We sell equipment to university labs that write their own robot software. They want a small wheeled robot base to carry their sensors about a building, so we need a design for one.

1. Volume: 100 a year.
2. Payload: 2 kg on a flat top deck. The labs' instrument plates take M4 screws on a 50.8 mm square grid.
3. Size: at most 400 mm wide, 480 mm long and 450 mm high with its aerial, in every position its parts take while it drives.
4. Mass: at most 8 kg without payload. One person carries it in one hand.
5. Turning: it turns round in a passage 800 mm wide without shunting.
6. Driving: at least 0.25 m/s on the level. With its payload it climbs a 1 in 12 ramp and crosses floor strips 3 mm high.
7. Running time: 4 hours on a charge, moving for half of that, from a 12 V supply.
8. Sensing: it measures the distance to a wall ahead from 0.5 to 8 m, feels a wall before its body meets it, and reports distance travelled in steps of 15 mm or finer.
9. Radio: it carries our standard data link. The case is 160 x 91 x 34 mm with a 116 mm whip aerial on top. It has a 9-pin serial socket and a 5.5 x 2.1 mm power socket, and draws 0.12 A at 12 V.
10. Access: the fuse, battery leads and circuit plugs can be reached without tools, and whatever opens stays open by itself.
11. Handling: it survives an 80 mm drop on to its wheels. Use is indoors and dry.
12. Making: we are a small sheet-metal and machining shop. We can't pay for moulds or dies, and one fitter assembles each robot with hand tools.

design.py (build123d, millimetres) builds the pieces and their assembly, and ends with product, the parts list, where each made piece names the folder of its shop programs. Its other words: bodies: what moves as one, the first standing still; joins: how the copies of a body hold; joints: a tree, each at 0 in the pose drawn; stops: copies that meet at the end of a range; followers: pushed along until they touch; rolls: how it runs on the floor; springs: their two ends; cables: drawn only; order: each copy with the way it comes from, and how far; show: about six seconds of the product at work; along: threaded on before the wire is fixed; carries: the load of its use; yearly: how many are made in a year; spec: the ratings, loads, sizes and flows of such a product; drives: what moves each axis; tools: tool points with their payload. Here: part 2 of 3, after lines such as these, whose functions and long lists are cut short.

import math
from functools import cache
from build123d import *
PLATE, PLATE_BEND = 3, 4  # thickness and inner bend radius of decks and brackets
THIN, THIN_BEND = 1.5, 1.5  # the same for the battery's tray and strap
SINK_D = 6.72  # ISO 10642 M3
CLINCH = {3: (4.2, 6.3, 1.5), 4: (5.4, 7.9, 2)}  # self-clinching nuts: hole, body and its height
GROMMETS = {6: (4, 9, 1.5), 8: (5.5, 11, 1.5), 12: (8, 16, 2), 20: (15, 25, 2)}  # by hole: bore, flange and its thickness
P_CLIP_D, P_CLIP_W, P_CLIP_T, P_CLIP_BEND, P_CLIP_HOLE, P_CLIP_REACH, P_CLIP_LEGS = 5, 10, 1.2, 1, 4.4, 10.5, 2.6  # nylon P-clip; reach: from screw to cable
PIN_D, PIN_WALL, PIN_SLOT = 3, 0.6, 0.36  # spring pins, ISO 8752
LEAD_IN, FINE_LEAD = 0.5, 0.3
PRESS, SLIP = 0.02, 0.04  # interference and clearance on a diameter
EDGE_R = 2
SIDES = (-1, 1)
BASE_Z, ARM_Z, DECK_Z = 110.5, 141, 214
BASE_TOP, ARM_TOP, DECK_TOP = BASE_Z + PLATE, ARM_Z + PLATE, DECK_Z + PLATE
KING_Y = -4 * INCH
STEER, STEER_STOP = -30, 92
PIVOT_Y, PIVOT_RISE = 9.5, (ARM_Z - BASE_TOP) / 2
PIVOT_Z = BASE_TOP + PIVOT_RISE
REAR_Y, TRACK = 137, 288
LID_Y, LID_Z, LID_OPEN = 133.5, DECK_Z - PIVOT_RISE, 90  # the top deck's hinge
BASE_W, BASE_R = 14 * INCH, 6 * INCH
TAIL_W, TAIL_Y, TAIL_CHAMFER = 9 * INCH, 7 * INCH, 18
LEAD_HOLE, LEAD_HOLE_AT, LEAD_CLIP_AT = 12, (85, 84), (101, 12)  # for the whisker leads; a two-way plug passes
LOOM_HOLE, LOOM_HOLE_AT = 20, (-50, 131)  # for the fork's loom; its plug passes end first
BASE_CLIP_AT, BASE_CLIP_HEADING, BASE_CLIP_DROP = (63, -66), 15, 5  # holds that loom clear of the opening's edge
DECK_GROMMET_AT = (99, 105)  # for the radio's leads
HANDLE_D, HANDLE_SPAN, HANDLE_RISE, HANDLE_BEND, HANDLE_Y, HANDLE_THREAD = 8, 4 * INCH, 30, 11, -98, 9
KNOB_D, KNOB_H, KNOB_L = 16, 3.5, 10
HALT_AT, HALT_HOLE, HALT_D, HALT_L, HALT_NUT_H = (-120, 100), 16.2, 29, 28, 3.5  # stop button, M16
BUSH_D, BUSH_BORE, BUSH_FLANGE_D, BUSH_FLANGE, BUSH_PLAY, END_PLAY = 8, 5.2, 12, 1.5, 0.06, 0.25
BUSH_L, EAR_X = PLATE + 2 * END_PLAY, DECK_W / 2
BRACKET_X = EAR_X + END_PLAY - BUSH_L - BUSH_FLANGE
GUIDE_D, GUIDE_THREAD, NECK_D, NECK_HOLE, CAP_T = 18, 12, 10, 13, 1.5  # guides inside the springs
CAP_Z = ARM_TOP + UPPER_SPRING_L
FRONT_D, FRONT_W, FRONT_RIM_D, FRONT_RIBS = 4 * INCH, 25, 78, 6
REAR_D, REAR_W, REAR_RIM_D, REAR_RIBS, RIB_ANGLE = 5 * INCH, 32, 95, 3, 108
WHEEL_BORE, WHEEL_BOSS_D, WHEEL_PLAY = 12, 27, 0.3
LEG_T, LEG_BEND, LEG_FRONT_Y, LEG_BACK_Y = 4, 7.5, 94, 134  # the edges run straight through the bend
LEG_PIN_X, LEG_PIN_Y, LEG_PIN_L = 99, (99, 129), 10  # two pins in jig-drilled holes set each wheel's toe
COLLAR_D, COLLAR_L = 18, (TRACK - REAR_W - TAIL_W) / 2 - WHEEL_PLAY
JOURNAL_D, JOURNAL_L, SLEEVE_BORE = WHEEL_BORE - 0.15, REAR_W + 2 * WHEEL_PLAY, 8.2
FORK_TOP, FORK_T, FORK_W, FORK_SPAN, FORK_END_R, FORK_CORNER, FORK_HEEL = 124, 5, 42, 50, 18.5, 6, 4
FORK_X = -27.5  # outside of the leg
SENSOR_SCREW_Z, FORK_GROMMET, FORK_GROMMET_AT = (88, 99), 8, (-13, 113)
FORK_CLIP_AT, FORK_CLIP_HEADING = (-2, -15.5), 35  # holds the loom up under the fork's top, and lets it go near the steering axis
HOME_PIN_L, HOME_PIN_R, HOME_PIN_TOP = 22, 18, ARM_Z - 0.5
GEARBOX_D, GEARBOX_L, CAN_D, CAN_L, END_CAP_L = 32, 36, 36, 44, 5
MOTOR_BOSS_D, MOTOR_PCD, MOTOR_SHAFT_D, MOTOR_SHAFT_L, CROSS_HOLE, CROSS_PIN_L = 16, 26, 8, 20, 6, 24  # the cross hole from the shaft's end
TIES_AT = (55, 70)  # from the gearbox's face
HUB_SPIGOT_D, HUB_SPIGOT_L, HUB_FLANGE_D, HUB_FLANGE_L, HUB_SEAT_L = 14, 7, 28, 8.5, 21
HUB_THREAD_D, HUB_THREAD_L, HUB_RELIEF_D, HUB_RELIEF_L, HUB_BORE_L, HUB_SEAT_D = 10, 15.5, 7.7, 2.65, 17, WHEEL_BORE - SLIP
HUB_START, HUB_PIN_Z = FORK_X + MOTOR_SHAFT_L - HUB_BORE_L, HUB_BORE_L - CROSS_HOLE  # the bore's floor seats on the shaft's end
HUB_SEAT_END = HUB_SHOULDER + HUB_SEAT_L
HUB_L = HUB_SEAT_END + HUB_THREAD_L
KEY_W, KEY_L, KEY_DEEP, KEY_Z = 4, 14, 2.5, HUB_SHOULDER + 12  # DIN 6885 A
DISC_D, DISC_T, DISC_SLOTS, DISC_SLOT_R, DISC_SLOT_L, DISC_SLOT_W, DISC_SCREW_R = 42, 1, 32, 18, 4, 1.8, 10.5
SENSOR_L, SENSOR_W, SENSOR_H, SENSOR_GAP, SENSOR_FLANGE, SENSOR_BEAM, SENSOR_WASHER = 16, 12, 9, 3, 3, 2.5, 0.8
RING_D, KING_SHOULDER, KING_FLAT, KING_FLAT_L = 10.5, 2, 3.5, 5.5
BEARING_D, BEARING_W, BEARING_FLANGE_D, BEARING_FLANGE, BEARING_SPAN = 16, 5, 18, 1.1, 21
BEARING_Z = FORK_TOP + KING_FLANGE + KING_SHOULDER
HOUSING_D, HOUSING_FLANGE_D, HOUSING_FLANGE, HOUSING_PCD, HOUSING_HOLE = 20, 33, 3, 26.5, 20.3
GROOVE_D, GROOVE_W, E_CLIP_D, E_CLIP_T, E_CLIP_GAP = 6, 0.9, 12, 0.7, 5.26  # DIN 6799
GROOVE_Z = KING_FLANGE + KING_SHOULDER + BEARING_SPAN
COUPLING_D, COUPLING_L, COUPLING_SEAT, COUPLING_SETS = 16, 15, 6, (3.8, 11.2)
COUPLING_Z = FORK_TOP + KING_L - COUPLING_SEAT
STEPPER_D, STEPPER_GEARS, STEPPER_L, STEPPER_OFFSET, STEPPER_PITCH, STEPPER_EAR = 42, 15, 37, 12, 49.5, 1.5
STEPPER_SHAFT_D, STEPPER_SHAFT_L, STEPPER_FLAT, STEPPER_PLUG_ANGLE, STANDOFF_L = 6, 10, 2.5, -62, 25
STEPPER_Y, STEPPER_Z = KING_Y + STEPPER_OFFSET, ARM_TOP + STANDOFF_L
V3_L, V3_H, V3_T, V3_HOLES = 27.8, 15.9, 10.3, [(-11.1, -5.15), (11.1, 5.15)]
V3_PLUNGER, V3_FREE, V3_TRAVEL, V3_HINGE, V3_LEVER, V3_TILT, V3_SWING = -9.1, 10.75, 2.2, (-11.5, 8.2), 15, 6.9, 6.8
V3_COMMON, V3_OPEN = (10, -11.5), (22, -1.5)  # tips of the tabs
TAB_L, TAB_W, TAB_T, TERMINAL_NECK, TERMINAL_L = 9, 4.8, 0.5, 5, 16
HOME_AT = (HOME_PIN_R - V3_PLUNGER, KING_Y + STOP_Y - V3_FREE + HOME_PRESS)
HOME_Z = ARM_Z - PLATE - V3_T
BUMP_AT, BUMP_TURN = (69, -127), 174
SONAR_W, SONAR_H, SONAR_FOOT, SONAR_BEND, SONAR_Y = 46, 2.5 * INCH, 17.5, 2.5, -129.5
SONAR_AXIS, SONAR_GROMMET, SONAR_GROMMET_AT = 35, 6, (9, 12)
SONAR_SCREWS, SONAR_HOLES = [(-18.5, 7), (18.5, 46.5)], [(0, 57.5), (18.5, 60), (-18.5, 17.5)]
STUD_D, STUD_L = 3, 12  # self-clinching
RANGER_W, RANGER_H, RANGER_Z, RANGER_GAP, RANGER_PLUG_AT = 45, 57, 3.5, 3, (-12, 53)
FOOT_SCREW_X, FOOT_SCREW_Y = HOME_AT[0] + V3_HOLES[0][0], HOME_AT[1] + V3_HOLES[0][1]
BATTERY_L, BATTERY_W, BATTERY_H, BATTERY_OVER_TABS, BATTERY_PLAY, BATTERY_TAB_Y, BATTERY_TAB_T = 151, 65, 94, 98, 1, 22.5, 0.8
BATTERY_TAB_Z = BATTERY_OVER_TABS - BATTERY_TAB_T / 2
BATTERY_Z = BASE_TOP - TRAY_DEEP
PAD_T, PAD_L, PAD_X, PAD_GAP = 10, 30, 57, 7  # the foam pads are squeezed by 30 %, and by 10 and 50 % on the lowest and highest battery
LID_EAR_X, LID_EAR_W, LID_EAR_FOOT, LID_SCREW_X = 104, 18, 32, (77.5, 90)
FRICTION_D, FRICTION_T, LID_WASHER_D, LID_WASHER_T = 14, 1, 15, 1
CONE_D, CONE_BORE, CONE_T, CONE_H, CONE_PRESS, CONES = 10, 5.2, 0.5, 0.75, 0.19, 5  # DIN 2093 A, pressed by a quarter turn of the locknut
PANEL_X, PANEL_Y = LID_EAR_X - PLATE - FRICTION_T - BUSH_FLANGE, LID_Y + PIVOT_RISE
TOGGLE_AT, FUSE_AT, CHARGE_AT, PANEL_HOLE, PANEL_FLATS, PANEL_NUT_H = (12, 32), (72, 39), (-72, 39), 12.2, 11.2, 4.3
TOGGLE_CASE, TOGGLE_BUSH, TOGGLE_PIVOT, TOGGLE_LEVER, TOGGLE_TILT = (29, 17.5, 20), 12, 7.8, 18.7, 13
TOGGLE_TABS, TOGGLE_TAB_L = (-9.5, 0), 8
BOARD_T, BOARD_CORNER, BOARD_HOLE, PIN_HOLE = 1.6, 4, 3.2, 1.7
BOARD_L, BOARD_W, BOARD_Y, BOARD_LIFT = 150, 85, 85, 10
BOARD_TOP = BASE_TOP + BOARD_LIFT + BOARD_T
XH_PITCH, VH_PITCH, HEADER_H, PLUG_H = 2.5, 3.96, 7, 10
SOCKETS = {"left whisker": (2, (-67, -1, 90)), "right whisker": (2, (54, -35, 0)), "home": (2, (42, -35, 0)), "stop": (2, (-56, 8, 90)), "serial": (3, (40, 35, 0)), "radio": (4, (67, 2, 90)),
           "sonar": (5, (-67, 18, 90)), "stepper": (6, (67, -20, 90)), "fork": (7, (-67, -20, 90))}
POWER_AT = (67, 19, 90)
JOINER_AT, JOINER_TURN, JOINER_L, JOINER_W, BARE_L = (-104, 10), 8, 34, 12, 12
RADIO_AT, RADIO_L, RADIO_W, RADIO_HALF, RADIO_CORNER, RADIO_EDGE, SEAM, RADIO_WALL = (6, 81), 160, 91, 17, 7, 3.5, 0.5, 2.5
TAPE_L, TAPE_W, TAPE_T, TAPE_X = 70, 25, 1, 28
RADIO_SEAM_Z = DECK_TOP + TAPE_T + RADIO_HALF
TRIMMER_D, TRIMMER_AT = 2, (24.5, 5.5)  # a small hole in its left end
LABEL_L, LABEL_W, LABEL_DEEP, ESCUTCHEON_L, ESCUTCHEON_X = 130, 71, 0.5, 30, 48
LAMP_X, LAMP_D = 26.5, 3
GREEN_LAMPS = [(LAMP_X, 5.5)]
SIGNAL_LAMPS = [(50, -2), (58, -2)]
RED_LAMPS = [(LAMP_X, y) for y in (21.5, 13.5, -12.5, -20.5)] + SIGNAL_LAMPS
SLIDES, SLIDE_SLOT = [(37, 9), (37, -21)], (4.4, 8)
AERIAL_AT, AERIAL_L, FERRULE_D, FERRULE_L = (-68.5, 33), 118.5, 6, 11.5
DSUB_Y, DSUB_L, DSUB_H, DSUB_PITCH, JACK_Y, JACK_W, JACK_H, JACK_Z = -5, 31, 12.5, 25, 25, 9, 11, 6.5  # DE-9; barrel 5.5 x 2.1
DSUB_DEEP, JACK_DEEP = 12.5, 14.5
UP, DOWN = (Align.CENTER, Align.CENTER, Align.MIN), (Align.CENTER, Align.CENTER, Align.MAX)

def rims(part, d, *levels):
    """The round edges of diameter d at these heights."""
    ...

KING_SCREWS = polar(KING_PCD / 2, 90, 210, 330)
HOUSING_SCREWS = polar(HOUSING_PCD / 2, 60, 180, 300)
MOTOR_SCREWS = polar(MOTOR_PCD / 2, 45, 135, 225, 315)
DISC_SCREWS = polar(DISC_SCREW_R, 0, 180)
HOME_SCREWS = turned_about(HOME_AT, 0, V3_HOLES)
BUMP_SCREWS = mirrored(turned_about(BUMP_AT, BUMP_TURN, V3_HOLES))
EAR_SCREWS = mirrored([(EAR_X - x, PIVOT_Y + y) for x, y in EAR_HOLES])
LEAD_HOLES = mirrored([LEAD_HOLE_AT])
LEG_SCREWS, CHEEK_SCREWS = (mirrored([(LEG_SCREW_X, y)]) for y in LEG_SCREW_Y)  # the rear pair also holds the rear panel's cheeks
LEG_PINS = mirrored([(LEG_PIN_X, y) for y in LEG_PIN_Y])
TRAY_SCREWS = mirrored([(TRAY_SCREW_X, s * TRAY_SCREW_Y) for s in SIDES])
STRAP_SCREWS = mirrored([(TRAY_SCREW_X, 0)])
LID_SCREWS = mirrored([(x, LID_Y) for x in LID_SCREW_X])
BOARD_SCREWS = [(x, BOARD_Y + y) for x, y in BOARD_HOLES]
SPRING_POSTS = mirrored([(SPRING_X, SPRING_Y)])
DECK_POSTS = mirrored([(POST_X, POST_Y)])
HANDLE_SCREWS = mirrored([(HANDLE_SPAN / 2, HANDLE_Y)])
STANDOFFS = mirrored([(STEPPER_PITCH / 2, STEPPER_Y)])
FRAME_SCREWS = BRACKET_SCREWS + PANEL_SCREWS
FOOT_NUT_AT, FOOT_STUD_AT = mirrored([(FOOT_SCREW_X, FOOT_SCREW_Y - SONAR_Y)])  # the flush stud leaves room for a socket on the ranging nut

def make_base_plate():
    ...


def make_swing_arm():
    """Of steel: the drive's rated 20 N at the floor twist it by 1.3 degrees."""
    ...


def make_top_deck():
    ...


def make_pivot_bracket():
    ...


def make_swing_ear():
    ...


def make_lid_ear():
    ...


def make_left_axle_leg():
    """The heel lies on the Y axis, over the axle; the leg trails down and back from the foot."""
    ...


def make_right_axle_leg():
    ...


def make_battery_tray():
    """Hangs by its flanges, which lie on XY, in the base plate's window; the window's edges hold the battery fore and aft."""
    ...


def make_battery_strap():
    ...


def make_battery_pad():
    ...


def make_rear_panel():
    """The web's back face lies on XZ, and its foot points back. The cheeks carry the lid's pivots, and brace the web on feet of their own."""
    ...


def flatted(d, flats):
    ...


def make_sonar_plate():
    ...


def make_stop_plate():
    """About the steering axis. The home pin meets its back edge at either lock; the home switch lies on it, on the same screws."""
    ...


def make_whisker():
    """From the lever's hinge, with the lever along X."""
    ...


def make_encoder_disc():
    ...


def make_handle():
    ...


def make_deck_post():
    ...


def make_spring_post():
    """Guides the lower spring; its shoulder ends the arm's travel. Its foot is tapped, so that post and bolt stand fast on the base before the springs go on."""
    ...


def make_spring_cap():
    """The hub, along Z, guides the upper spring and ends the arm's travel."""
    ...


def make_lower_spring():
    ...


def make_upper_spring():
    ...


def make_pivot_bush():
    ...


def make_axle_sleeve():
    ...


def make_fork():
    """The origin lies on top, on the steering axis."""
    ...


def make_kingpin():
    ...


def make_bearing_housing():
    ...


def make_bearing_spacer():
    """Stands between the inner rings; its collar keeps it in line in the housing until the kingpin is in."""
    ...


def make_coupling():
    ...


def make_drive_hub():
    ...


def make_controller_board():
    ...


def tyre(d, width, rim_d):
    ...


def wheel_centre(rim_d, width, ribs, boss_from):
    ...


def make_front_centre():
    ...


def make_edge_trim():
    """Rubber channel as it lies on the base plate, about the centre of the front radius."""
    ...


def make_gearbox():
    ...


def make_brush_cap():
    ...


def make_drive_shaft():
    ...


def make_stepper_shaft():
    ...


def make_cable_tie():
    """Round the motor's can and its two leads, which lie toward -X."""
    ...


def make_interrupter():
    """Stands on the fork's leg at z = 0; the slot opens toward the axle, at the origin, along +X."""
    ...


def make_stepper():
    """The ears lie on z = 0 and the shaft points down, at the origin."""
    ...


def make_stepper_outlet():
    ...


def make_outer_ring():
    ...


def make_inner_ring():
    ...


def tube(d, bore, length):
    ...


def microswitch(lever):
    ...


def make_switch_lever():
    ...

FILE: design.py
def make_switch_plunger():
    with BuildPart() as plunger:
        Cylinder(1.6, 6, align=DOWN)
        fillet(plunger.edges().group_by(Axis.Z)[-1], 0.6)
    return plunger.part


@cache
def receptacle(tab_t):
    """Slides over a tab that ends at the origin; the wire leaves along X."""
    with BuildPart() as contact:
        Box(6.5, 2, TAB_W + 1, align=(Align.MAX, Align.CENTER, Align.CENTER))
        Box(TERMINAL_NECK, 1.6, 3, align=(Align.MIN, Align.CENTER, Align.CENTER))
        Box(6.5, tab_t - 2 * PRESS, TAB_W - 2 * PRESS, align=(Align.MAX, Align.CENTER, Align.CENTER), mode=Mode.SUBTRACT)
    return contact.part


@cache
def make_terminal_sleeve():
    with BuildPart() as sleeve:
        with Locations(Plane.YZ.offset(TERMINAL_NECK)):
            Cone(2, 2.4, TERMINAL_L - TERMINAL_NECK, align=UP)
    return sleeve.part


@cache
def make_terminal_hood():
    with BuildPart() as hood:
        with Locations((TERMINAL_NECK, 0)):
            Box(TERMINAL_NECK + 7.5, 3.6, TAB_W + 2.6, align=(Align.MAX, Align.CENTER, Align.CENTER))
            Box(TERMINAL_NECK + 7.5, 2, TAB_W + 1, align=(Align.MAX, Align.CENTER, Align.CENTER), mode=Mode.SUBTRACT)
        add(make_terminal_sleeve())
    return hood.part


def make_transducer():
    with BuildPart() as transducer:
        Cylinder(15.5, 3, align=UP)
        with Locations((-16, 3, 0), (-14, -7, 0)):  # contact tags
            Box(4, 3, 2, align=UP)
        with BuildSketch():
            RectangleRounded(27, 27, 4)
        extrude(amount=9)
        with BuildSketch(Plane.XY.offset(9)):  # grille
            with Locations(*[(2.2 * i, 2.4 * (j + i % 2 / 2)) for i in range(-5, 6) for j in range(-4, 5 - i % 2) if abs(i) + abs(j + i % 2 / 2) < 8.5]):
                Circle(0.7)
        extrude(amount=-0.4, mode=Mode.SUBTRACT)
        add(make_transducer_foil(), mode=Mode.SUBTRACT)
    return transducer.part


def make_transducer_foil():
    with BuildPart() as foil:
        with BuildSketch(Plane.XY.offset(8.6)):
            RectangleRounded(25, 23, 4)
        extrude(amount=-0.3)
    return foil.part


def make_ranging_module():
    """In the sonar plate's X and Z; its parts stand toward +Y."""
    with BuildPart() as module:
        with Locations((0, 0, RANGER_Z)):
            Box(RANGER_W, BOARD_T, RANGER_H, align=(Align.CENTER, Align.MIN, Align.MIN))
        with Locations(*[Plane.XZ * Pos(*p) for p in SONAR_SCREWS]):
            Hole(1.6)
    return module.part


def make_ranging_parts():
    with BuildPart() as parts:
        for x, z, wide, deep, high in ((-14, 24, 13, 9, 13), (2, 24, 19, 4, 7), (2, 31, 7, 4, 21), (10, 35, 9, 6, 6)):  # transformer, two chips, coil
            with Locations((x, 0, z)):
                Box(wide, deep, high, align=(Align.CENTER, Align.MIN, Align.CENTER))
    return parts.part


def block(length, width, height):
    with BuildPart() as body:
        Box(length, width, height, align=UP)
        chamfer(body.edges().group_by(Axis.Z)[-1], LEAD_IN)
    return body.part


def make_battery():
    with BuildPart() as battery:
        with BuildSketch():
            RectangleRounded(BATTERY_L, BATTERY_W, 3)
        extrude(amount=BATTERY_H)
        fillet(battery.edges().group_by(Axis.Z)[0], EDGE_R)
        with BuildSketch(Plane.XY.offset(BATTERY_H - 10)):  # seam of the lid
            RectangleRounded(BATTERY_L, BATTERY_W, 3)
            offset(amount=-0.5, mode=Mode.SUBTRACT)
        extrude(amount=0.8, mode=Mode.SUBTRACT)
        with Locations(*[(BATTERY_L / 2 - 15, s * BATTERY_TAB_Y, BATTERY_TAB_Z) for s in SIDES]):  # 4.8 push-on tabs
            Box(10, TAB_W, BATTERY_TAB_T, align=(Align.MIN, Align.CENTER, Align.CENTER))
            Box(2, TAB_W, BATTERY_TAB_Z - BATTERY_H, align=(Align.MIN, Align.CENTER, Align.MAX))
    return battery.part


@cache
def header(ways, pitch):
    """Shrouded header, with two slots that key its plug."""
    span = (ways - 1) * pitch
    with BuildPart() as shroud:
        Box(span + 4.9, pitch + 3.3, HEADER_H, align=UP)
        with Locations((0, 0, 1.5)):
            Box(span + 3.3, pitch + 1.7, HEADER_H, align=UP, mode=Mode.SUBTRACT)
            with Locations(*[(s * span / 2, pitch / 2 + 1.2) for s in SIDES]):
                Box(1, 1.2, HEADER_H, align=UP, mode=Mode.SUBTRACT)
    return shroud.part


@cache
def plug(ways, pitch):
    span = (ways - 1) * pitch
    with BuildPart() as housing:
        with Locations((0, 0, 1.5)):
            Box(span + 3.3 + 2 * PRESS, pitch + 1.7 + 2 * PRESS, PLUG_H - 1.5, align=UP)
            with Locations(*[(s * span / 2, pitch / 2 + 1.2) for s in SIDES]):
                Box(0.8, 0.8, HEADER_H - 1.5, align=UP)
        with Locations((0, 0, PLUG_H)):
            Box(span + 4.8, pitch + 3.2, 1, align=DOWN)
    return housing.part


def make_joiner():
    """The mated halves of a wire-to-wire connector, along Y."""
    with BuildPart() as joiner:
        Box(JOINER_W - 2, JOINER_L, JOINER_W - 2)
        with Locations((0, 2)):
            Box(JOINER_W, JOINER_L / 2, JOINER_W)
            with Locations((0, -3, JOINER_W / 2)):
                Box(4, 14, 2, align=UP)  # latch
    return joiner.part


@cache
def cable_clip(d, width):
    """Adhesive clip; the cable lies along X."""
    with BuildPart() as clip:
        with BuildSketch(Plane.YZ) as section:
            Rectangle(d + 3, d + 4, align=(Align.CENTER, Align.MIN))
            fillet(section.vertices().group_by(Axis.Y)[-1], d / 2)
            Rectangle(d + 5, 1.5, align=(Align.CENTER, Align.MIN))
            with Locations((0, d / 2 + 2)):
                Circle(d / 2 + 0.3, mode=Mode.SUBTRACT)
        extrude(amount=width / 2, both=True)
    return clip.part


@cache
def make_p_clip():
    """Closed, with its screw hole at the origin and its lower leg on XY; the cable runs along Y."""
    loop, bend, end = (P_CLIP_D + P_CLIP_T) / 2, P_CLIP_BEND + P_CLIP_T / 2, P_CLIP_W / 2
    centre, upper = loop + P_CLIP_T / 2, P_CLIP_LEGS - P_CLIP_T / 2
    fall = math.degrees(math.asin((centre - upper - bend) / (loop + bend)))
    neck = (loop + bend) * math.cos(math.radians(fall)) - P_CLIP_REACH
    with BuildPart() as clip:
        with BuildLine(Plane.XZ) as path:
            Line((end, P_CLIP_T / 2), (-P_CLIP_REACH, P_CLIP_T / 2))
            CenterArc((-P_CLIP_REACH, centre), loop, -90, -270 - fall)
            CenterArc((neck, upper + bend), bend, 180 - fall, 90 + fall)
            Line((neck, upper), (end, upper))
        with BuildSketch(Plane.YZ.offset(end)):
            with Locations((0, P_CLIP_T / 2)):
                Rectangle(P_CLIP_W, P_CLIP_T)
        sweep(path=path.line)
        Hole(P_CLIP_HOLE / 2)
        fillet(clip.edges().filter_by(Axis.Z).group_by(Axis.X)[-1], 0.4 * P_CLIP_W)
    return clip.part


@cache
def grommet(hole, panel):
    bore, flange_d, flange = GROMMETS[hole]
    with BuildPart() as ring:
        with Locations((0, 0, -flange), (0, 0, panel)):
            Cylinder(flange_d / 2, flange, align=UP)
        fillet(ring.edges().filter_by(GeomType.CIRCLE), 0.4 * flange)
        Cylinder(hole / 2, panel, align=UP)
        Hole(bore / 2)
        fillet(rims(ring, bore, -flange, panel + flange), 0.2 * flange)
    return ring.part


def make_toggle_switch():
    """The case seats behind the panel, on XY; the M12 bush rises through it."""
    with BuildPart() as switch:
        Box(*TOGGLE_CASE, align=DOWN)
        chamfer(switch.edges().group_by(Axis.Z)[0], 1)
        Cylinder(6, TOGGLE_BUSH, align=UP)
        chamfer(rims(switch, 12, TOGGLE_BUSH), 0.8)
        with Locations((0, 0, TOGGLE_BUSH)):
            Hole(4.35, 9)
        with Locations(*[(x, 0, -TOGGLE_CASE[2]) for x in TOGGLE_TABS]):
            Box(0.8, 6.3, TOGGLE_TAB_L, align=DOWN)
    return switch.part


def make_toggle_lever():
    with BuildPart() as lever:
        Sphere(4.3)
        Cone(2, 3, TOGGLE_LEVER + 3, align=UP)
        fillet(lever.edges().group_by(Axis.Z)[-1], 2.4)
    return lever.part


def panel_part(head_h, neck_l, tags):
    """A round part with a flatted M12 neck behind the panel's face, and solder tags."""
    with BuildPart() as part:
        Cylinder(6.9, head_h, align=UP)
        chamfer(part.edges().group_by(Axis.Z)[-1], 0.8)
        extrude(flatted(PANEL_HOLE - 0.2, PANEL_FLATS - 0.2), -neck_l)
        with Locations(*[(x, 0, -neck_l) for x in tags]):
            Box(TAB_T, 2.8, 4.5, align=DOWN)
    return part.part


def make_fuse_holder():
    with BuildPart() as holder:
        add(panel_part(10, 26, (-3.5, 3.5)))
        with Locations((0, 0, 2)):
            with PolarLocations(6.9, 16):  # knurls of the cap, which turns by hand
                Box(1, 1, 9, rotation=(0, 0, 45), align=UP, mode=Mode.SUBTRACT)
    return holder.part


def make_charge_socket():
    with BuildPart() as socket:
        add(panel_part(2, 14, (-4, 0, 4)))
        with BuildSketch(Plane.XY.offset(2)):
            Circle(3.15)
            Circle(1.25, mode=Mode.SUBTRACT)
        extrude(amount=-10, mode=Mode.SUBTRACT)
    return socket.part


def make_stop_button():
    """Its collar seats on the top deck, on XY; the body hangs through the hole."""
    with BuildPart() as button:
        with Locations((0, 0, 11)):
            Cylinder(HALT_D / 2, 12, align=UP)
        fillet(button.edges().group_by(Axis.Z)[-1], 4)
        Cylinder(9.5, 11, align=UP)
        Cylinder(8, 12, align=DOWN)
        Cylinder(7.8, HALT_L, align=DOWN)
    return button.part


def half_case(way):
    """Half of the radio's case, from its seam on XY toward way; its inside is left undrawn."""
    with BuildPart() as half:
        with BuildSketch():
            RectangleRounded(RADIO_L, RADIO_W, RADIO_CORNER)
        extrude(amount=way * RADIO_HALF)
        fillet(half.edges().group_by(Axis.Z)[::way][-1], RADIO_EDGE)
        chamfer(half.edges().group_by(Axis.Z)[::way][0], SEAM)
    return half.part


def make_radio_cover():
    with BuildPart() as cover:
        add(half_case(1))
        for y, wide, high, deep in ((DSUB_Y, DSUB_L, DSUB_H, DSUB_DEEP), (JACK_Y, JACK_W, JACK_H, JACK_DEEP)):
            with Locations((RADIO_L / 2, y)):
                Box(2 * deep, wide, high, align=UP, mode=Mode.SUBTRACT)
        with Locations(Plane.YZ.offset(-RADIO_L / 2) * Pos(*TRIMMER_AT)):
            Cylinder(TRIMMER_D / 2, 2 * RADIO_WALL, mode=Mode.SUBTRACT)
        with Locations((0, 0, RADIO_HALF)):
            Box(LABEL_L, LABEL_W, LABEL_DEEP, align=DOWN, mode=Mode.SUBTRACT)  # sunk field for the legend
            with Locations(*RED_LAMPS, *GREEN_LAMPS):
                Hole(LAMP_D / 2, RADIO_WALL)
            with Locations(AERIAL_AT):
                Hole(FERRULE_D / 2, RADIO_WALL)
            with Locations(*SLIDES):
                Box(*SLIDE_SLOT, RADIO_WALL, align=DOWN, mode=Mode.SUBTRACT)
    return cover.part


def make_switch_panel():
    with BuildPart() as panel:
        with BuildSketch():
            with Locations((ESCUTCHEON_X, 0)):
                RectangleRounded(ESCUTCHEON_L, LABEL_W - 1, 0.5)
            with Locations(*SIGNAL_LAMPS):
                Circle(LAMP_D / 2 + 1.2, mode=Mode.SUBTRACT)
            with Locations(*SLIDES):
                Rectangle(*SLIDE_SLOT, mode=Mode.SUBTRACT)
        extrude(amount=LABEL_DEEP)
    return panel.part


@cache
def make_radio_tape():
    with BuildPart() as tape:
        Box(TAPE_W, TAPE_L, TAPE_T, align=UP)
    return tape.part


def make_lamp():
    with BuildPart() as lamp:
        Cylinder(LAMP_D / 2, RADIO_WALL + 0.8, align=UP)
        fillet(lamp.edges().group_by(Axis.Z)[-1], 1.4)
    return lamp.part


@cache
def make_slide_switch():
    with BuildPart() as switch:
        Box(*SLIDE_SLOT, 1, align=UP)
        with Locations((0, -1.5)):
            Box(3.8, 3.8, RADIO_WALL + 5, align=UP)
    return switch.part


def d_shell(grow):
    with BuildSketch() as shell:
        Trapezoid(16.9 + 2 * grow, 7.9 + 2 * grow, 80, rotation=180)
        fillet(shell.vertices(), 2.4 + grow)
    return shell.sketch


def make_serial_socket():
    """The flange's face lies on XY."""
    with BuildPart() as socket:
        Box(DSUB_L, DSUB_H, DSUB_DEEP, align=DOWN)
        extrude(d_shell(0), 6)
        with BuildSketch():
            with GridLocations(DSUB_PITCH, 0, 2, 1):
                RegularPolygon(2.4, 6, major_radius=False, rotation=30)
        extrude(amount=6)
    return socket.part


def make_serial_plug():
    with BuildPart() as body:
        extrude(d_shell(0.5), -5.5)
        extrude(d_shell(-PRESS), -5.5, mode=Mode.SUBTRACT)
        Box(DSUB_L, DSUB_H, 2.5, align=UP)
        Box(18, DSUB_H, 14, align=UP)
        with GridLocations(DSUB_PITCH, 0, 2, 1):
            Hole(1.5)
        with Locations((0, DSUB_H / 2, 8)):  # where the ribbon folds back
            Box(12, 1, 4, align=(Align.CENTER, Align.MAX, Align.CENTER), mode=Mode.SUBTRACT)
    return body.part


def make_power_jack():
    with BuildPart() as jack:
        with Locations((0, JACK_H / 2 - JACK_Z)):
            Box(JACK_W, JACK_H, JACK_DEEP, align=DOWN)
        Hole(2.75, 9.5)
    return jack.part


def make_power_plug():
    with BuildPart() as body:
        Cylinder(2.75 + PRESS, 9.5, align=DOWN)
        Cylinder(4.6, 18, align=UP)
        fillet(body.edges().group_by(Axis.Z)[-1], 1.5)
    return body.part


def make_aerial_ferrule():
    with BuildPart() as ferrule:
        Cylinder(FERRULE_D / 2, FERRULE_L, align=UP)
    return ferrule.part


def make_aerial_whip():
    with BuildPart() as whip:
        Cylinder(2.6, AERIAL_L - FERRULE_L, align=UP)
        with Locations((0, 0, AERIAL_L - FERRULE_L)):
            Cylinder(3.5, 16, align=DOWN)
        fillet(whip.edges().group_by(Axis.Z)[-1], 2.8)
    return whip.part


# ---------------------------------------------------------------- standard parts

PITCH = {3: 0.5, 4: 0.7, 5: 0.8, 6: 1, 8: 1.25, 10: 1.5}
BUTTON = {3: (5.7, 1.65, 2), 4: (7.6, 2.2, 2.5), 5: (9.5, 2.75, 3), 8: (14, 4.4, 5)}  # ISO 7380: head, height, key
LOCKNUT = {3: (5.5, 2.4, 4), 4: (7, 3.2, 5), 5: (8, 4.7, 6.2), 6: (10, 5.2, 7), 8: (13, 6.8, 9.2), 10: (16, 8.4, 11.4)}  # ISO 10511: flats, hexagon, height


def hexagon(flats, height):
    with BuildPart() as prism:
        Cylinder(flats / math.sqrt(3) + 0.01, height, align=UP)
        chamfer(prism.edges().filter_by(GeomType.CIRCLE), 0.07 * flats)
        with BuildSketch():
            RegularPolygon(flats / 2, 6, major_radius=False)
        extrude(amount=height, mode=Mode.INTERSECT)
    return prism.part


def shank(d, length):
    with BuildPart() as rod:
        Cylinder(d / 2, length, align=DOWN)
        chamfer(rod.edges().group_by(Axis.Z)[0], 0.12 * d)
    return rod.part


def key_socket(flats, top, depth):
    with BuildPart() as socket:
        with BuildSketch(Plane.XY.offset(top)):
            RegularPolygon(flats / 2, 6, major_radius=False)
        extrude(amount=-depth)
    return socket.part


@cache
def button_screw(d, length):
    head, height, key = BUTTON[d]
    with BuildPart() as screw:
        with BuildSketch(Plane.XZ):
            with BuildLine():
                Polyline((0.65 * key, height), (0, height), (0, 0), (head / 2, 0), (head / 2, 0.15 * height))
                RadiusArc((head / 2, 0.15 * height), (0.65 * key, height), -0.6 * head)
            make_face()
        revolve(axis=Axis.Z)
        add(shank(d, length))
        add(key_socket(key, height, 0.65 * height), mode=Mode.SUBTRACT)
    return screw.part


@cache
def sunk_screw(length):
    with BuildPart() as screw:
        Cone(1.5, SINK_D / 2, SINK_D / 2 - 1.5, align=DOWN)
        add(shank(3, length))
        add(key_socket(2, 0, 1.2), mode=Mode.SUBTRACT)
    return screw.part


@cache
def set_screw(length):
    with BuildPart() as screw:
        add(shank(4, length))
        add(key_socket(2, 0, 1.9), mode=Mode.SUBTRACT)
    return screw.part


@cache
def make_post_bolt():
    with BuildPart() as bolt:
        add(hexagon(10, 4))
        add(shank(6, 70))
    return bolt.part


@cache
def nut(d, flats, height):
    with BuildPart() as body:
        add(hexagon(flats, height))
        Hole(d / 2)
    return body.part


@cache
def locknut(d):
    flats, low, height = LOCKNUT[d]
    with BuildPart() as body:
        Cylinder(0.47 * flats, height, align=UP)
        fillet(body.edges().group_by(Axis.Z)[-1], 0.1 * flats)
        add(hexagon(flats, low))
        Hole(d / 2)
    return body.part


@cache
def clinch_nut(d):
    hole, outside, height = CLINCH[d]
    with BuildPart() as body:
        Cylinder(outside / 2, height, align=UP)
        Cylinder(hole / 2, 0.9, align=DOWN)
        Hole(d / 2)
    return body.part


def make_clinch_stud():
    with BuildPart() as stud:
        Cylinder(STUD_D / 2, STUD_L, align=UP)
        chamfer(rims(stud, STUD_D, STUD_L), 0.12 * STUD_D)
    return stud.part


@cache
def standoff(length):
    flats, deep = 5.5, min(8, length / 2)
    with BuildPart() as body:
        Cylinder(0.59 * flats, length, align=UP)
        chamfer(body.edges().filter_by(GeomType.CIRCLE), 0.08 * flats)
        with BuildSketch():
            RegularPolygon(flats / 2, 6, major_radius=False, rotation=30)
        extrude(amount=length, mode=Mode.INTERSECT)
        with Locations((0, 0, 0), (0, 0, length - deep)):
            Cylinder(1.5, deep, align=UP, mode=Mode.SUBTRACT)  # M3
    return body.part


@cache
def make_knob():
    with BuildPart() as knob:
        Cylinder(KNOB_D / 2, KNOB_H, align=UP)
        chamfer(knob.edges().filter_by(GeomType.CIRCLE), 0.4)
        with PolarLocations(KNOB_D / 2, 46):
            Box(0.6, 0.6, KNOB_H, rotation=(0, 0, 45), align=UP, mode=Mode.SUBTRACT)
        add(shank(4, KNOB_L))
    return knob.part


def make_key():
    with BuildPart() as key:
        with BuildSketch():
            SlotOverall(KEY_L, KEY_W)
        extrude(amount=KEY_W)
    return key.part


@cache
def spring_pin(length):
    """Driven down from XY; the slot faces -Y."""
    with BuildPart() as pin:
        Cylinder(PIN_D / 2, length, align=DOWN)
        chamfer(pin.edges().filter_by(GeomType.CIRCLE), FINE_LEAD)
        Hole(PIN_D / 2 - PIN_WALL)
        Box(PIN_SLOT, PIN_D, length, align=(Align.CENTER, Align.MAX, Align.MAX), mode=Mode.SUBTRACT)
    return pin.part


def make_e_clip():
    """Open toward +X."""
    with BuildPart() as clip:
        with BuildSketch():
            Circle(E_CLIP_D / 2)
            Circle(GROOVE_D / 2, mode=Mode.SUBTRACT)
            Rectangle(E_CLIP_D, E_CLIP_GAP, align=(Align.MIN, Align.CENTER), mode=Mode.SUBTRACT)
        extrude(amount=E_CLIP_T)
    return clip.part


@cache
def make_disc_spring():
    """Unloaded; the screw's head presses it by CONE_PRESS."""
    with BuildPart() as cone:
        with BuildSketch(Plane.XZ):
            Polygon((CONE_D / 2, 0), (CONE_D / 2, CONE_T), (CONE_BORE / 2, CONE_H), (CONE_BORE / 2, CONE_H - CONE_T), align=None)
        revolve(axis=Axis.Z)
    return cone.part


# ---------------------------------------------------------------- places

FLIP, TO_X, TO_FRONT, TO_BACK = Rot(180, 0, 0), Rot(0, 90, 0), Rot(90, 0, 0), Rot(-90, 0, 0)
FORK = Location((0, KING_Y, 0), STEER)
AXLE = FORK * Pos(0, 0, FRONT_D / 2) * TO_X  # z along the front axle, x down
MOTOR, HUB = AXLE * Pos(0, 0, FORK_X), AXLE * Pos(0, 0, HUB_START)
SONAR = Pos(0, SONAR_Y, ARM_TOP)
RANGER = SONAR * Pos(0, THIN + RANGER_GAP, 0)
HOME = Pos(*HOME_AT, HOME_Z)
OUTLET = Location((0, STEPPER_Y, STEPPER_Z + 26), STEPPER_PLUG_ANGLE)
RIGHT_BUMPER = Location((*BUMP_AT, -V3_T / 2), BUMP_TURN)
BUMPERS = [Pos(0, 0, BASE_Z - V3_T / 2) * turn * RIGHT_BUMPER for turn in (Rot(0, 180, 0), Rot(0, 0, 0))]
LEVER = Location((*V3_HINGE, V3_T / 2), V3_TILT)
PANEL = Pos(0, PANEL_Y, BASE_TOP)
FUSE, CHARGE = (PANEL * Pos(x, 0, z) * TO_BACK for x, z in (FUSE_AT, CHARGE_AT))
TOGGLE = PANEL * Pos(TOGGLE_AT[0], -PLATE, TOGGLE_AT[1]) * TO_BACK * Rot(0, 0, 180)
HALT = Pos(*HALT_AT, DECK_TOP)
RADIO = Pos(*RADIO_AT, RADIO_SEAM_Z)
SERIAL, JACK = (RADIO * Pos(RADIO_L / 2, y, z) * Plane.YZ.location for y, z in ((DSUB_Y, DSUB_H / 2), (JACK_Y, JACK_Z)))
RADIO_FACE = RADIO * Pos(0, 0, RADIO_HALF - RADIO_WALL)
JOINER = Location((*JOINER_AT, BASE_TOP + JOINER_W / 2 + 5), JOINER_TURN)
LOOM_CLIPS = [Location((-53, -83, ARM_TOP), -25), Location((0, 20, BATTERY_Z - THIN), 130) * FLIP, Location((106, 0, BASE_TOP), 90)]
FORK_CLIP = FORK * Location((*FORK_CLIP_AT, FORK_TOP - FORK_T), FORK_CLIP_HEADING - 90) * FLIP  # its loop lies toward the steering axis
BASE_CLIP = Location((*BASE_CLIP_AT, BASE_Z - BASE_CLIP_DROP), BASE_CLIP_HEADING + 90) * FLIP
P_CLIPS = [FORK_CLIP, BASE_CLIP]
LEG_WAY = FORK * Pos(FORK_X, *FORK_GROMMET_AT) * TO_X  # where the loom passes through the fork's leg
LEAD_CLIPS = [Location((s * LEAD_CLIP_AT[0], LEAD_CLIP_AT[1], BASE_Z), 90) * FLIP for s in SIDES] + [Location((119, 0, BASE_TOP), 90)]
TERMINALS = [HOME * Pos(*V3_COMMON, V3_T / 2), HOME * Pos(*V3_OPEN, V3_T / 2),
             *[Pos(BATTERY_L / 2 - 5, s * BATTERY_TAB_Y, BATTERY_Z + BATTERY_TAB_Z) * TO_FRONT for s in SIDES]]


def at(points, z, turn=Location()):
    return [Pos(x, y, z) * turn for x, y in points]


def outward(x, y, z):
    """A place on each side, left first, with its Z pointing out."""
    return [Location((s * x, y, z), (0, s * 90, 0)) for s in SIDES]


def on_board(x, y, turn):
    return Location((x, BOARD_Y + y, BOARD_TOP), turn)


def on_sockets(ways, make):
    return [on_board(*place) * make(ways, XH_PITCH) for count, place in SOCKETS.values() if count == ways]


if __name__ == "__main__":
    bush, m3_nut, m5_nut = make_pivot_bush(), nut(3, 5.5, 2.4), locknut(5)
    m3x6, m4x10, m4x12 = button_screw(3, 6), button_screw(4, 10), button_screw(4, 12)
    lamp, trim, ear, lid_ear = make_lamp(), make_edge_trim(), make_swing_ear(), make_lid_ear()
    rear_wheels = [p * Rot(0, 0, s * (RIB_ANGLE - 90) + 90 + s * 90) for s, p in zip(SIDES, outward(TRACK / 2, REAR_Y, REAR_D / 2))]
    journal_x = TAIL_W / 2 + COLLAR_L
    bearings = [Pos(0, KING_Y, BEARING_Z), Pos(0, KING_Y, BEARING_Z + BEARING_SPAN) * FLIP]
    bush_ends, lid_ears = outward(EAR_X + END_PLAY, PIVOT_Y, PIVOT_Z), outward(LID_EAR_X, LID_Y, LID_Z)
    cones = [LID_WASHER_T + k * CONE_T for k in range(CONES)]
    sensor_screws = [MOTOR * Pos(FRONT_D / 2 - z, 0) for z in SENSOR_SCREW_Z]
    aerial = RADIO_FACE * Pos(*AERIAL_AT)
    assembly = Compound(children=[
        Pos(0, 0, BASE_Z) * make_base_plate(),  # Base plate-1
        *[Location((s * (BASE_W / 2 - BASE_R), 0, BASE_Z + PLATE / 2), (0, 90 - 90 * s, 0)) * trim for s in SIDES],  # Edge trim
        Pos(-TAIL_W / 2, REAR_Y, BASE_Z) * make_left_axle_leg(),  # Left axle leg-1
        Pos(TAIL_W / 2, REAR_Y, BASE_Z) * make_right_axle_leg(),  # Right axle leg-1
        *[Pos(x, y, BASE_TOP) * Rot(0, 0, 90) * spring_pin(LEG_PIN_L) for x, y in LEG_PINS],  # Leg pin
        *[p * button_screw(4, 16) for p in at(LEG_SCREWS, BASE_TOP) + at(CHEEK_SCREWS, BASE_TOP + PLATE)],  # Leg screw
        *[p * locknut(4) for p in at(LEG_SCREWS + CHEEK_SCREWS, BASE_Z - LEG_T, FLIP)],  # Leg nut
        *[p * make_axle_sleeve() for p in outward(journal_x, REAR_Y, REAR_D / 2)],  # Axle sleeve
        *[p * tyre(REAR_D, REAR_W, REAR_RIM_D) for p in rear_wheels],  # Rear tyre
        *[p * wheel_centre(REAR_RIM_D, REAR_W, REAR_RIBS, -REAR_W / 2) for p in rear_wheels],  # Rear wheel centre
        *[p * tube(24, 8.4, 2) for p in outward(journal_x + JOURNAL_L, REAR_Y, REAR_D / 2)],  # Axle washer
        *[p * button_screw(8, 65) for p in outward(journal_x + JOURNAL_L + 2, REAR_Y, REAR_D / 2)],  # Axle screw
        *[p * FLIP * tube(16, 8.4, 1.6) for p in outward(TAIL_W / 2 - LEG_T, REAR_Y, REAR_D / 2)],  # Axle nut washer
        *[p * FLIP * locknut(8) for p in outward(TAIL_W / 2 - LEG_T - 1.6, REAR_Y, REAR_D / 2)],  # Axle nut
        *[p * microswitch(True) for p in BUMPERS],  # Bumper switch
        *[p * LEVER * make_switch_lever() for p in BUMPERS],  # Bumper lever
        *[p * LEVER * make_whisker() for p in BUMPERS],  # Whisker
        *[p * button_screw(3, 16) for p in at(BUMP_SCREWS, BASE_TOP)],  # Bumper screw
        *[p * m3_nut for p in at(BUMP_SCREWS, BASE_Z - V3_T, FLIP)],  # Bumper nut
        *[p * grommet(LEAD_HOLE, PLATE) for p in at(LEAD_HOLES, BASE_Z)],  # Lead grommet
        *[p * grommet(LOOM_HOLE, PLATE) for p in (Pos(*LOOM_HOLE_AT, BASE_Z), Pos(*DECK_GROMMET_AT, DECK_Z))],  # Loom grommet
        *[Location((s * BRACKET_X, PIVOT_Y, BASE_TOP), 90 + 90 * s) * make_pivot_bracket() for s in SIDES],  # Pivot bracket
        *[p * m4x12 for p in at(FRAME_SCREWS, BASE_TOP + PLATE)],  # Frame screw
        *[p * locknut(4) for p in at(FRAME_SCREWS, BASE_Z, FLIP)],  # Frame nut
        *[p * make_spring_post() for p in at(SPRING_POSTS, BASE_TOP)],  # Spring post
        *[p * make_lower_spring() for p in at(SPRING_POSTS, BASE_TOP)],  # Lower spring
        *[p * make_upper_spring() for p in at(SPRING_POSTS, ARM_TOP)],  # Upper spring
        *[p * make_spring_cap() for p in at(SPRING_POSTS, CAP_Z, FLIP)],  # Spring cap
        *[p * tube(12, 6.4, 1.6) for p in at(SPRING_POSTS, BASE_Z, FLIP)],  # Post washer
        *[p * make_post_bolt() for p in at(SPRING_POSTS, BASE_Z - 1.6, FLIP)],  # Post bolt
        *[p * locknut(6) for p in at(SPRING_POSTS, CAP_Z + CAP_T)],  # Post nut
        *[p * make_deck_post() for p in at(DECK_POSTS, BASE_TOP)],  # Deck post
        *[p * m4x10 for p in at(DECK_POSTS, BASE_Z, FLIP)],  # Deck post screw

        Pos(0, 0, ARM_Z) * make_swing_arm(),  # Swing arm-1
        *[Location((s * EAR_X, PIVOT_Y, ARM_Z), 90 + 90 * s) * FLIP * ear for s in SIDES],  # Swing ear
        *[p * clinch_nut(4) for p in at(EAR_SCREWS, ARM_Z - PLATE, FLIP)],  # Ear nut
        *[p * button_screw(4, 8) for p in at(EAR_SCREWS, ARM_TOP)],  # Ear screw
        *[p * bush for p in outward(BRACKET_X + BUSH_FLANGE, PIVOT_Y, PIVOT_Z) + outward(PANEL_X + BUSH_FLANGE, LID_Y, LID_Z)],  # Pivot bush
        *[p * tube(10, 5.3, 1) for p in bush_ends],  # Pivot washer
        *[p * Pos(0, 0, 1) * button_screw(5, 16) for p in bush_ends],  # Pivot screw

        *[p * Pos(0, 0, -PLATE - FRICTION_T) * tube(FRICTION_D, 8.4, FRICTION_T) for p in lid_ears],  # Friction washer
        *[p * tube(LID_WASHER_D, 5.3, LID_WASHER_T) for p in lid_ears],  # Lid washer
        *[p * Pos(0, 0, z) * make_disc_spring() for z in cones for p in lid_ears],  # Disc spring
        *[p * Pos(0, 0, cones[-1] + CONE_H - CONE_PRESS) * button_screw(5, 20) for p in lid_ears],  # Lid pivot screw
        *[p * FLIP * m5_nut for p in outward(BRACKET_X - PLATE, PIVOT_Y, PIVOT_Z) + outward(PANEL_X - PLATE, LID_Y, LID_Z)],  # Pivot nut
        Pos(0, KING_Y, ARM_TOP) * make_bearing_housing(),  # Bearing housing-1
        *[Pos(0, KING_Y) * p * m3x6 for p in at(HOUSING_SCREWS, ARM_TOP + HOUSING_FLANGE)],  # Housing screw
        *[p * make_outer_ring() for p in bearings],  # Bearing outer ring
        *[p * make_inner_ring() for p in bearings],  # Bearing inner ring
        Pos(0, KING_Y, BEARING_Z + BEARING_W) * make_bearing_spacer(),  # Bearing spacer-1
        *[p * standoff(STANDOFF_L) for p in at(STANDOFFS, ARM_TOP)],  # Stepper standoff
        *[p * button_screw(3, 8) for p in at(STANDOFFS, ARM_Z, FLIP)],  # Standoff screw
        Pos(0, KING_Y, STEPPER_Z) * make_stepper(),  # Steering stepper-1
        OUTLET * make_stepper_outlet(),  # Stepper outlet-1
        FORK * Location((0, 0, STEPPER_Z), 90) * FLIP * make_stepper_shaft(),  # Stepper shaft-1
        *[p * m3x6 for p in at(STANDOFFS, STEPPER_Z + STEPPER_EAR)],  # Stepper screw
        Pos(0, KING_Y, ARM_Z - PLATE) * make_stop_plate(),  # Stop plate-1
        HOME * microswitch(False),  # Home switch-1
        HOME * Pos(V3_PLUNGER, V3_FREE, V3_T / 2) * TO_BACK * make_switch_plunger(),  # Home plunger-1
        *[p * button_screw(3, 20) for p in at(HOME_SCREWS, HOME_Z, FLIP)],  # Home screw
        Pos(*HOME_SCREWS[1], ARM_TOP) * m3_nut,  # Home nut-1
        *[p * receptacle(TAB_T) for p in TERMINALS[:2]],  # Receptacle
        *[p * make_terminal_sleeve() for p in TERMINALS[:2]],  # Terminal sleeve
        SONAR * make_sonar_plate(),  # Sonar plate-1
        SONAR * Pos(*FOOT_NUT_AT, THIN) * clinch_nut(3),  # Sonar foot nut-1
        SONAR * Pos(*FOOT_STUD_AT, THIN) * FLIP * make_clinch_stud(),  # Sonar foot stud-1
        Pos(-FOOT_SCREW_X, FOOT_SCREW_Y, ARM_Z - PLATE) * FLIP * m3_nut,  # Stud nut-1
        SONAR * Pos(0, 0, SONAR_AXIS) * TO_FRONT * make_transducer(),  # Sonar transducer-1
        SONAR * Pos(0, 0, SONAR_AXIS) * TO_FRONT * make_transducer_foil(),  # Transducer foil-1
        SONAR * TO_FRONT * Pos(*SONAR_GROMMET_AT, -THIN) * grommet(SONAR_GROMMET, THIN),  # Sonar grommet-1
        RANGER * make_ranging_module(),  # Ranging board-1
        RANGER * Pos(0, BOARD_T) * make_ranging_parts(),  # Ranging parts-1
        RANGER * Pos(RANGER_PLUG_AT[0], BOARD_T, RANGER_PLUG_AT[1]) * TO_BACK * block(13, 12, 8),  # Ranging plug-1
        *[SONAR * TO_FRONT * p * FLIP * tube(5, 3.2, RANGER_GAP) for p in at(SONAR_SCREWS, -THIN)],  # Ranging spacer
        *[SONAR * TO_FRONT * p * button_screw(3, 10) for p in at(SONAR_SCREWS, 0)],  # Ranging screw
        *[RANGER * TO_FRONT * p * m3_nut for p in at(SONAR_SCREWS, -BOARD_T, FLIP)],  # Ranging nut
        *[p * cable_clip(6, 13) for p in LOOM_CLIPS],  # Loom clip
        *[p * cable_clip(4, 8) for p in LEAD_CLIPS],  # Lead clip
        *[p * make_p_clip() for p in P_CLIPS],  # P-clip
        *[p * Pos(0, 0, P_CLIP_LEGS) * tube(9, 4.3, 0.8) for p in P_CLIPS],  # Clip washer
        FORK_CLIP * Pos(0, 0, P_CLIP_LEGS + 0.8) * button_screw(4, 8),  # Fork clip screw-1
        BASE_CLIP * FLIP * tube(8, 4.3, BASE_CLIP_DROP),  # Clip spacer-1
        Pos(*BASE_CLIP_AT, BASE_TOP) * button_screw(4, 20),  # Base clip screw-1
        BASE_CLIP * Pos(0, 0, P_CLIP_LEGS + 0.8) * locknut(4),  # Clip nut-1

        FORK * Pos(0, 0, FORK_TOP) * make_fork(),  # Fork-1
        FORK * Pos(0, 0, FORK_TOP) * make_kingpin(),  # Kingpin-1
        *[FORK * p * sunk_screw(10) for p in at(KING_SCREWS, FORK_TOP - FORK_T, FLIP)],  # Kingpin screw
        FORK * Location((0, 0, FORK_TOP + GROOVE_Z), -90) * make_e_clip(),  # Kingpin clip-1
        FORK * Pos(0, HOME_PIN_R, HOME_PIN_TOP) * spring_pin(HOME_PIN_L),  # Home pin-1
        LEG_WAY * grommet(FORK_GROMMET, FORK_T),  # Fork grommet-1
        FORK * Pos(0, 0, COUPLING_Z) * make_coupling(),  # Coupling-1
        *[FORK * Pos(0, flat + 5, COUPLING_Z + z) * TO_BACK * set_screw(5) for flat, z in zip((KING_FLAT, STEPPER_FLAT), COUPLING_SETS)],  # Coupling set screw
        MOTOR * make_gearbox(),  # Drive gearmotor-1
        MOTOR * Pos(0, 0, -GEARBOX_L - CAN_L) * make_brush_cap(),  # Brush cap-1
        MOTOR * make_drive_shaft(),  # Drive shaft-1
        *[MOTOR * p * sunk_screw(10) for p in at(MOTOR_SCREWS, FORK_T)],  # Motor screw
        *[MOTOR * Pos(0, 0, -z) * make_cable_tie() for z in TIES_AT],  # Cable tie
        MOTOR * Pos(0, 0, FORK_T) * make_interrupter(),  # Encoder sensor-1
        *[p * Pos(0, 0, FORK_T + SENSOR_FLANGE) * tube(9, 3.2, SENSOR_WASHER) for p in sensor_screws],  # Sensor washer
        *[p * Pos(0, 0, FORK_T + SENSOR_FLANGE + SENSOR_WASHER) * button_screw(3, 14) for p in sensor_screws],  # Sensor screw
        *[p * FLIP * locknut(3) for p in sensor_screws],  # Sensor nut
        HUB * make_drive_hub(),  # Drive hub-1
        HUB * Pos(0, CROSS_PIN_L / 2, HUB_PIN_Z) * TO_BACK * Rot(0, 0, 90) * spring_pin(CROSS_PIN_L),  # Cross pin-1
        HUB * Pos(0, 0, HUB_SPIGOT_L - DISC_T) * make_encoder_disc(),  # Encoder disc-1
        *[HUB * p * m3x6 for p in at(DISC_SCREWS, HUB_SPIGOT_L - DISC_T, FLIP)],  # Disc screw
        HUB * Pos(WHEEL_BORE / 2 - KEY_DEEP, 0, KEY_Z) * TO_X * make_key(),  # Wheel key-1
        AXLE * tyre(FRONT_D, FRONT_W, FRONT_RIM_D),  # Front tyre-1
        AXLE * make_front_centre(),  # Front wheel centre-1
        AXLE * Pos(0, 0, FRONT_W / 2) * tube(20, 10.5, 2),  # Wheel washer-1
        AXLE * Pos(0, 0, FRONT_W / 2 + 2) * locknut(10),  # Wheel nut-1

        Pos(0, 0, BASE_TOP) * make_battery_tray(),  # Battery tray-1
        *[p * m4x12 for p in at(TRAY_SCREWS, BASE_TOP + THIN)],  # Tray screw
        *[p * locknut(4) for p in at(TRAY_SCREWS, BASE_Z, FLIP)],  # Tray nut
        Pos(0, 0, BATTERY_Z) * make_battery(),  # Battery-1
        *[p * receptacle(BATTERY_TAB_T) for p in TERMINALS[2:]],  # Battery receptacle
        *[p * make_terminal_hood() for p in TERMINALS[2:]],  # Terminal hood
        *[Pos(s * PAD_X, 0, BATTERY_Z + BATTERY_H + PAD_GAP - PAD_T) * make_battery_pad() for s in SIDES],  # Battery pad
        Pos(0, 0, BASE_TOP + THIN) * make_battery_strap(),  # Battery strap-1
        *[p * button_screw(5, 16) for p in at(STRAP_SCREWS, BASE_Z, FLIP)],  # Strap screw
        *[p * m5_nut for p in at(STRAP_SCREWS, BASE_TOP + 2 * THIN)],  # Strap nut
        *[p * standoff(BOARD_LIFT) for p in at(BOARD_SCREWS, BASE_TOP)],  # Board standoff
        *[p * m3x6 for p in at(BOARD_SCREWS, BASE_Z, FLIP) + at(BOARD_SCREWS, BOARD_TOP)],  # Board screw
        Pos(0, BOARD_Y, BOARD_TOP - BOARD_T) * make_controller_board(),  # Controller board-1
        *on_sockets(2, header),  # Two-way header
        *on_sockets(2, plug),  # Two-way plug
        *on_sockets(3, header),  # Three-way header
        *on_sockets(3, plug),  # Three-way plug
        *on_sockets(4, header),  # Four-way header
        *on_sockets(4, plug),  # Four-way plug
        *on_sockets(5, header),  # Five-way header
        *on_sockets(5, plug),  # Five-way plug
        *on_sockets(6, header),  # Six-way header
        *on_sockets(6, plug),  # Six-way plug
        *on_sockets(7, header),  # Seven-way header
        *on_sockets(7, plug),  # Seven-way plug
        on_board(*POWER_AT) * header(2, VH_PITCH),  # Power header-1
        on_board(*POWER_AT) * plug(2, VH_PITCH),  # Power plug-1
        JOINER * Pos(0, 2, -JOINER_W / 2 - 5) * block(JOINER_W, JOINER_W, 5),  # Connector mount-1
        JOINER * make_joiner(),  # Loom connector-1
        PANEL * make_rear_panel(),  # Rear panel-1
        TOGGLE * make_toggle_switch(),  # Main switch-1
        TOGGLE * Location((0, 0, TOGGLE_PIVOT), (0, -TOGGLE_TILT, 0)) * make_toggle_lever(),  # Main switch lever-1
        TOGGLE * Pos(0, 0, PLATE) * nut(12, 14, 2.5),  # Main switch nut-1
        FUSE * make_fuse_holder(),  # Fuse holder-1
        CHARGE * make_charge_socket(),  # Charge socket-1
        *[p * Pos(0, 0, -PLATE) * FLIP * nut(12, 14, PANEL_NUT_H) for p in (FUSE, CHARGE)],  # Panel nut

        Pos(0, 0, DECK_Z) * make_top_deck(),  # Top deck-1
        *[Location((s * LID_EAR_X, LID_Y, DECK_Z), 90 + 90 * s) * FLIP * lid_ear for s in SIDES],  # Lid ear
        *[p * m3x6 for p in at(LID_SCREWS, DECK_Z - PLATE, FLIP)],  # Lid screw
        Pos(0, HANDLE_Y, DECK_TOP) * make_handle(),  # Handle-1
        *[p * m4x10 for p in at(HANDLE_SCREWS, DECK_Z, FLIP)],  # Handle screw
        *[p * make_knob() for p in at(sorted(DECK_POSTS), DECK_TOP)],  # Deck knob
        HALT * make_stop_button(),  # Stop button-1
        HALT * Pos(0, 0, -PLATE) * FLIP * nut(16, 19, HALT_NUT_H),  # Stop nut-1
        *[Pos(RADIO_AT[0] + s * TAPE_X, RADIO_AT[1], DECK_TOP) * make_radio_tape() for s in SIDES],  # Radio tape
        RADIO * half_case(-1),  # Radio base-1
        RADIO * make_radio_cover(),  # Radio cover-1
        RADIO * Pos(0, 0, RADIO_HALF - LABEL_DEEP) * make_switch_panel(),  # Switch panel-1
        *[RADIO_FACE * p * lamp for p in at(RED_LAMPS, 0)],  # Red lamp
        *[RADIO_FACE * p * lamp for p in at(GREEN_LAMPS, 0)],  # Green lamp
        *[RADIO_FACE * p * make_slide_switch() for p in at(SLIDES, 0)],  # Slide switch
        SERIAL * make_serial_socket(),  # Serial socket-1
        SERIAL * Pos(0, 0, 6) * make_serial_plug(),  # Serial plug-1
        JACK * make_power_jack(),  # Radio jack-1
        JACK * make_power_plug(),  # Radio plug-1
        aerial * make_aerial_ferrule(),  # Aerial ferrule-1
        aerial * Pos(0, 0, FERRULE_L) * make_aerial_whip(),  # Aerial whip-1
    ])

CREAM, GREY = "#e6dcc8 paint", "#a9adb5 paint"
SHEET, BAR, BRONZE = "aluminium 5052-H32", "aluminium 6061-T6", "phosphor bronze"
STEEL, MILD, STRONG = "free-cutting steel 11SMnPb30", "mild steel S235", "structural steel S355"


def made(name, material, finish, **more):
    return {name: {"folder": name.lower().replace(" ", "_"), "material": material, "finish": finish, **more}}


def unit(name, sold_as, material, finish, grams, **more):
    return {name: {"bought": sold_as, "material": material, "finish": finish, "grams": grams, **more}}


def standard(size, *names, finish="blackened steel"):
    return {name: {"bought": size, "finish": finish} for name in names}


def plated(size, *names):
    return standard(size, *names, finish="zinc steel")


def thread(d, start, end, male=False, pitch=None):
    return {"male": male, "d": d, "pitch": pitch or PITCH[d], "from": list(start), "to": list(end)}


def standoff_unit(name, length):
    deep = min(8, length / 2)
    return unit(name, f"hexagon standoff M3 x {length}, female-female, 5.5 across flats, brass", "brass", "nickel", 0.19 * length,
                threads=[thread(3, (0, 0, 0), (0, 0, deep)), thread(3, (0, 0, length), (0, 0, length - deep))])


def pin_unit(name, length):
    return unit(name, f"slotted spring pin ISO 8752 {PIN_D} x {length}, heavy duty, 6.32 kN", "spring steel", "blackened steel", round(0.033 * length, 2), flexible=True)


def socket_units(ways, name):
    return {**unit(f"{name} header", f"JST XH header, {ways}-way, 3 A", "PA6", "white plastic", ways / 10),
            **unit(f"{name} plug", f"JST XH housing with contacts, {ways}-way, 3 A", "PA6", "white plastic", ways / 10)}


def grommet_unit(name, hole, panel, grams):
    return unit(name, f"rubber grommet for a {hole} mm hole, {hole} x {GROMMETS[hole][0]}, {panel} mm panel", "rubber", "black rubber", grams, flexible=True)


GEARMOTOR = "planetary gear motor 32 mm, 1:100, 12 V, 55 rpm, 1 N m at 1 A, 2 N m peak at 2 A, with suppression capacitors, 8 mm shaft with 3 mm cross hole, in two ball bearings"
STEPPER = "geared stepper motor 42 mm, unipolar, 12 V, 0.25 A a phase, 7.5 deg, 1:50, 0.6 N m at 10 rpm, 0.9 N m holding"
FRONT_WHEEL, REAR_WHEEL = "drive wheel 4 x 1 inch, rubber on nylon, bore 12 with keyway", "castor wheel 5 x 1.25 inch, rubber on nylon, plain bore 12"
BUMP_SWITCH, HOME_SWITCH = (f"V3 microswitch with {actuator}, light action 0.25 N, gold contacts 0.1 A" for actuator in ("short hinge lever", "pin plunger"))
MAIN_SWITCH = "panel toggle switch with M12 bush, 1-pole on-off, 10 A"
BEARING = "flanged ball bearing F688ZZ 8 x 16 x 5"
TERMINAL, BATTERY_TERMINAL = "insulated crimp receptacle 4.8 x 0.5, red", "fully insulated crimp receptacle 4.8 x 0.8, red"
RANGER_UNIT, TRANSDUCER = "Polaroid 6500 sonar ranging module, 5 V, 0.1 A", "Polaroid 7000 electrostatic transducer, 50 kHz"
MODEM = "wireless data link 900 MHz, RS-232, 12 V 0.12 A, cased, with aerial and its own battery"

pieces = {
    **made("Base plate", SHEET, CREAM), **made("Top deck", SHEET, CREAM), **made("Swing arm", STRONG, GREY),
    **made("Pivot bracket", SHEET, GREY), **made("Swing ear", SHEET, GREY), **made("Lid ear", SHEET, CREAM),
    **made("Left axle leg", STRONG, GREY), **made("Right axle leg", STRONG, GREY), **made("Rear panel", SHEET, CREAM),
    **made("Battery tray", SHEET, CREAM), **made("Battery strap", SHEET, CREAM), **made("Battery pad", "foam", "black foam"),
    **made("Sonar plate", STRONG, CREAM), **made("Encoder disc", SHEET, "black anodised aluminium"),
    **made("Stop plate", MILD, "zinc steel"), **made("Whisker", "stainless spring steel 301", "stainless steel", flexible=True),
    **made("Handle", MILD, CREAM), **made("Deck post", BAR, "aluminium"), **made("Bearing spacer", BAR, "aluminium"),
    **made("Spring post", BAR, "aluminium", threads=[thread(6, (0, 0, 0), (0, 0, GUIDE_THREAD))]), **made("Spring cap", BAR, "aluminium"),
    **made("Lower spring", "stainless steel 304", "stainless steel"), **made("Upper spring", "stainless steel 304", "stainless steel"),
    **made("Pivot bush", BRONZE, "bronze"), **made("Axle sleeve", STEEL, "zinc steel"),
    **made("Fork", BAR, GREY), **made("Kingpin", STEEL, "zinc steel"), **made("Bearing housing", BAR, "aluminium"), **made("Coupling", BAR, "aluminium"),
    **made("Drive hub", STEEL, "zinc steel", threads=[thread(HUB_THREAD_D, (0, 0, HUB_SEAT_END + HUB_RELIEF_L), (0, 0, HUB_L), male=True)]),
    **made("Controller board", "FR4", "green"),

    **unit("Drive gearmotor", GEARMOTOR, "steel", "zinc steel", 275, threads=[thread(3, (x, y, 0), (x, y, -6)) for x, y in MOTOR_SCREWS]),
    **unit("Brush cap", GEARMOTOR, "PA6", "#d9cba8 plastic", 8), **unit("Drive shaft", GEARMOTOR, "steel", "steel", 11),
    **unit("Steering stepper", STEPPER, "steel", "zinc steel", 185), **unit("Stepper outlet", STEPPER, "PA6", "#8fb4d9 plastic", 1),
    **unit("Stepper shaft", STEPPER, "steel", "steel", 4),
    **unit("Front tyre", FRONT_WHEEL, "rubber", "#4a4a58 rubber", 85), **unit("Front wheel centre", FRONT_WHEEL, "PA6", "#8a8c96 plastic", 60),
    **unit("Rear tyre", REAR_WHEEL, "rubber", "#33323e rubber", 185), **unit("Rear wheel centre", REAR_WHEEL, "PA6", "#8a8c96 plastic", 95),
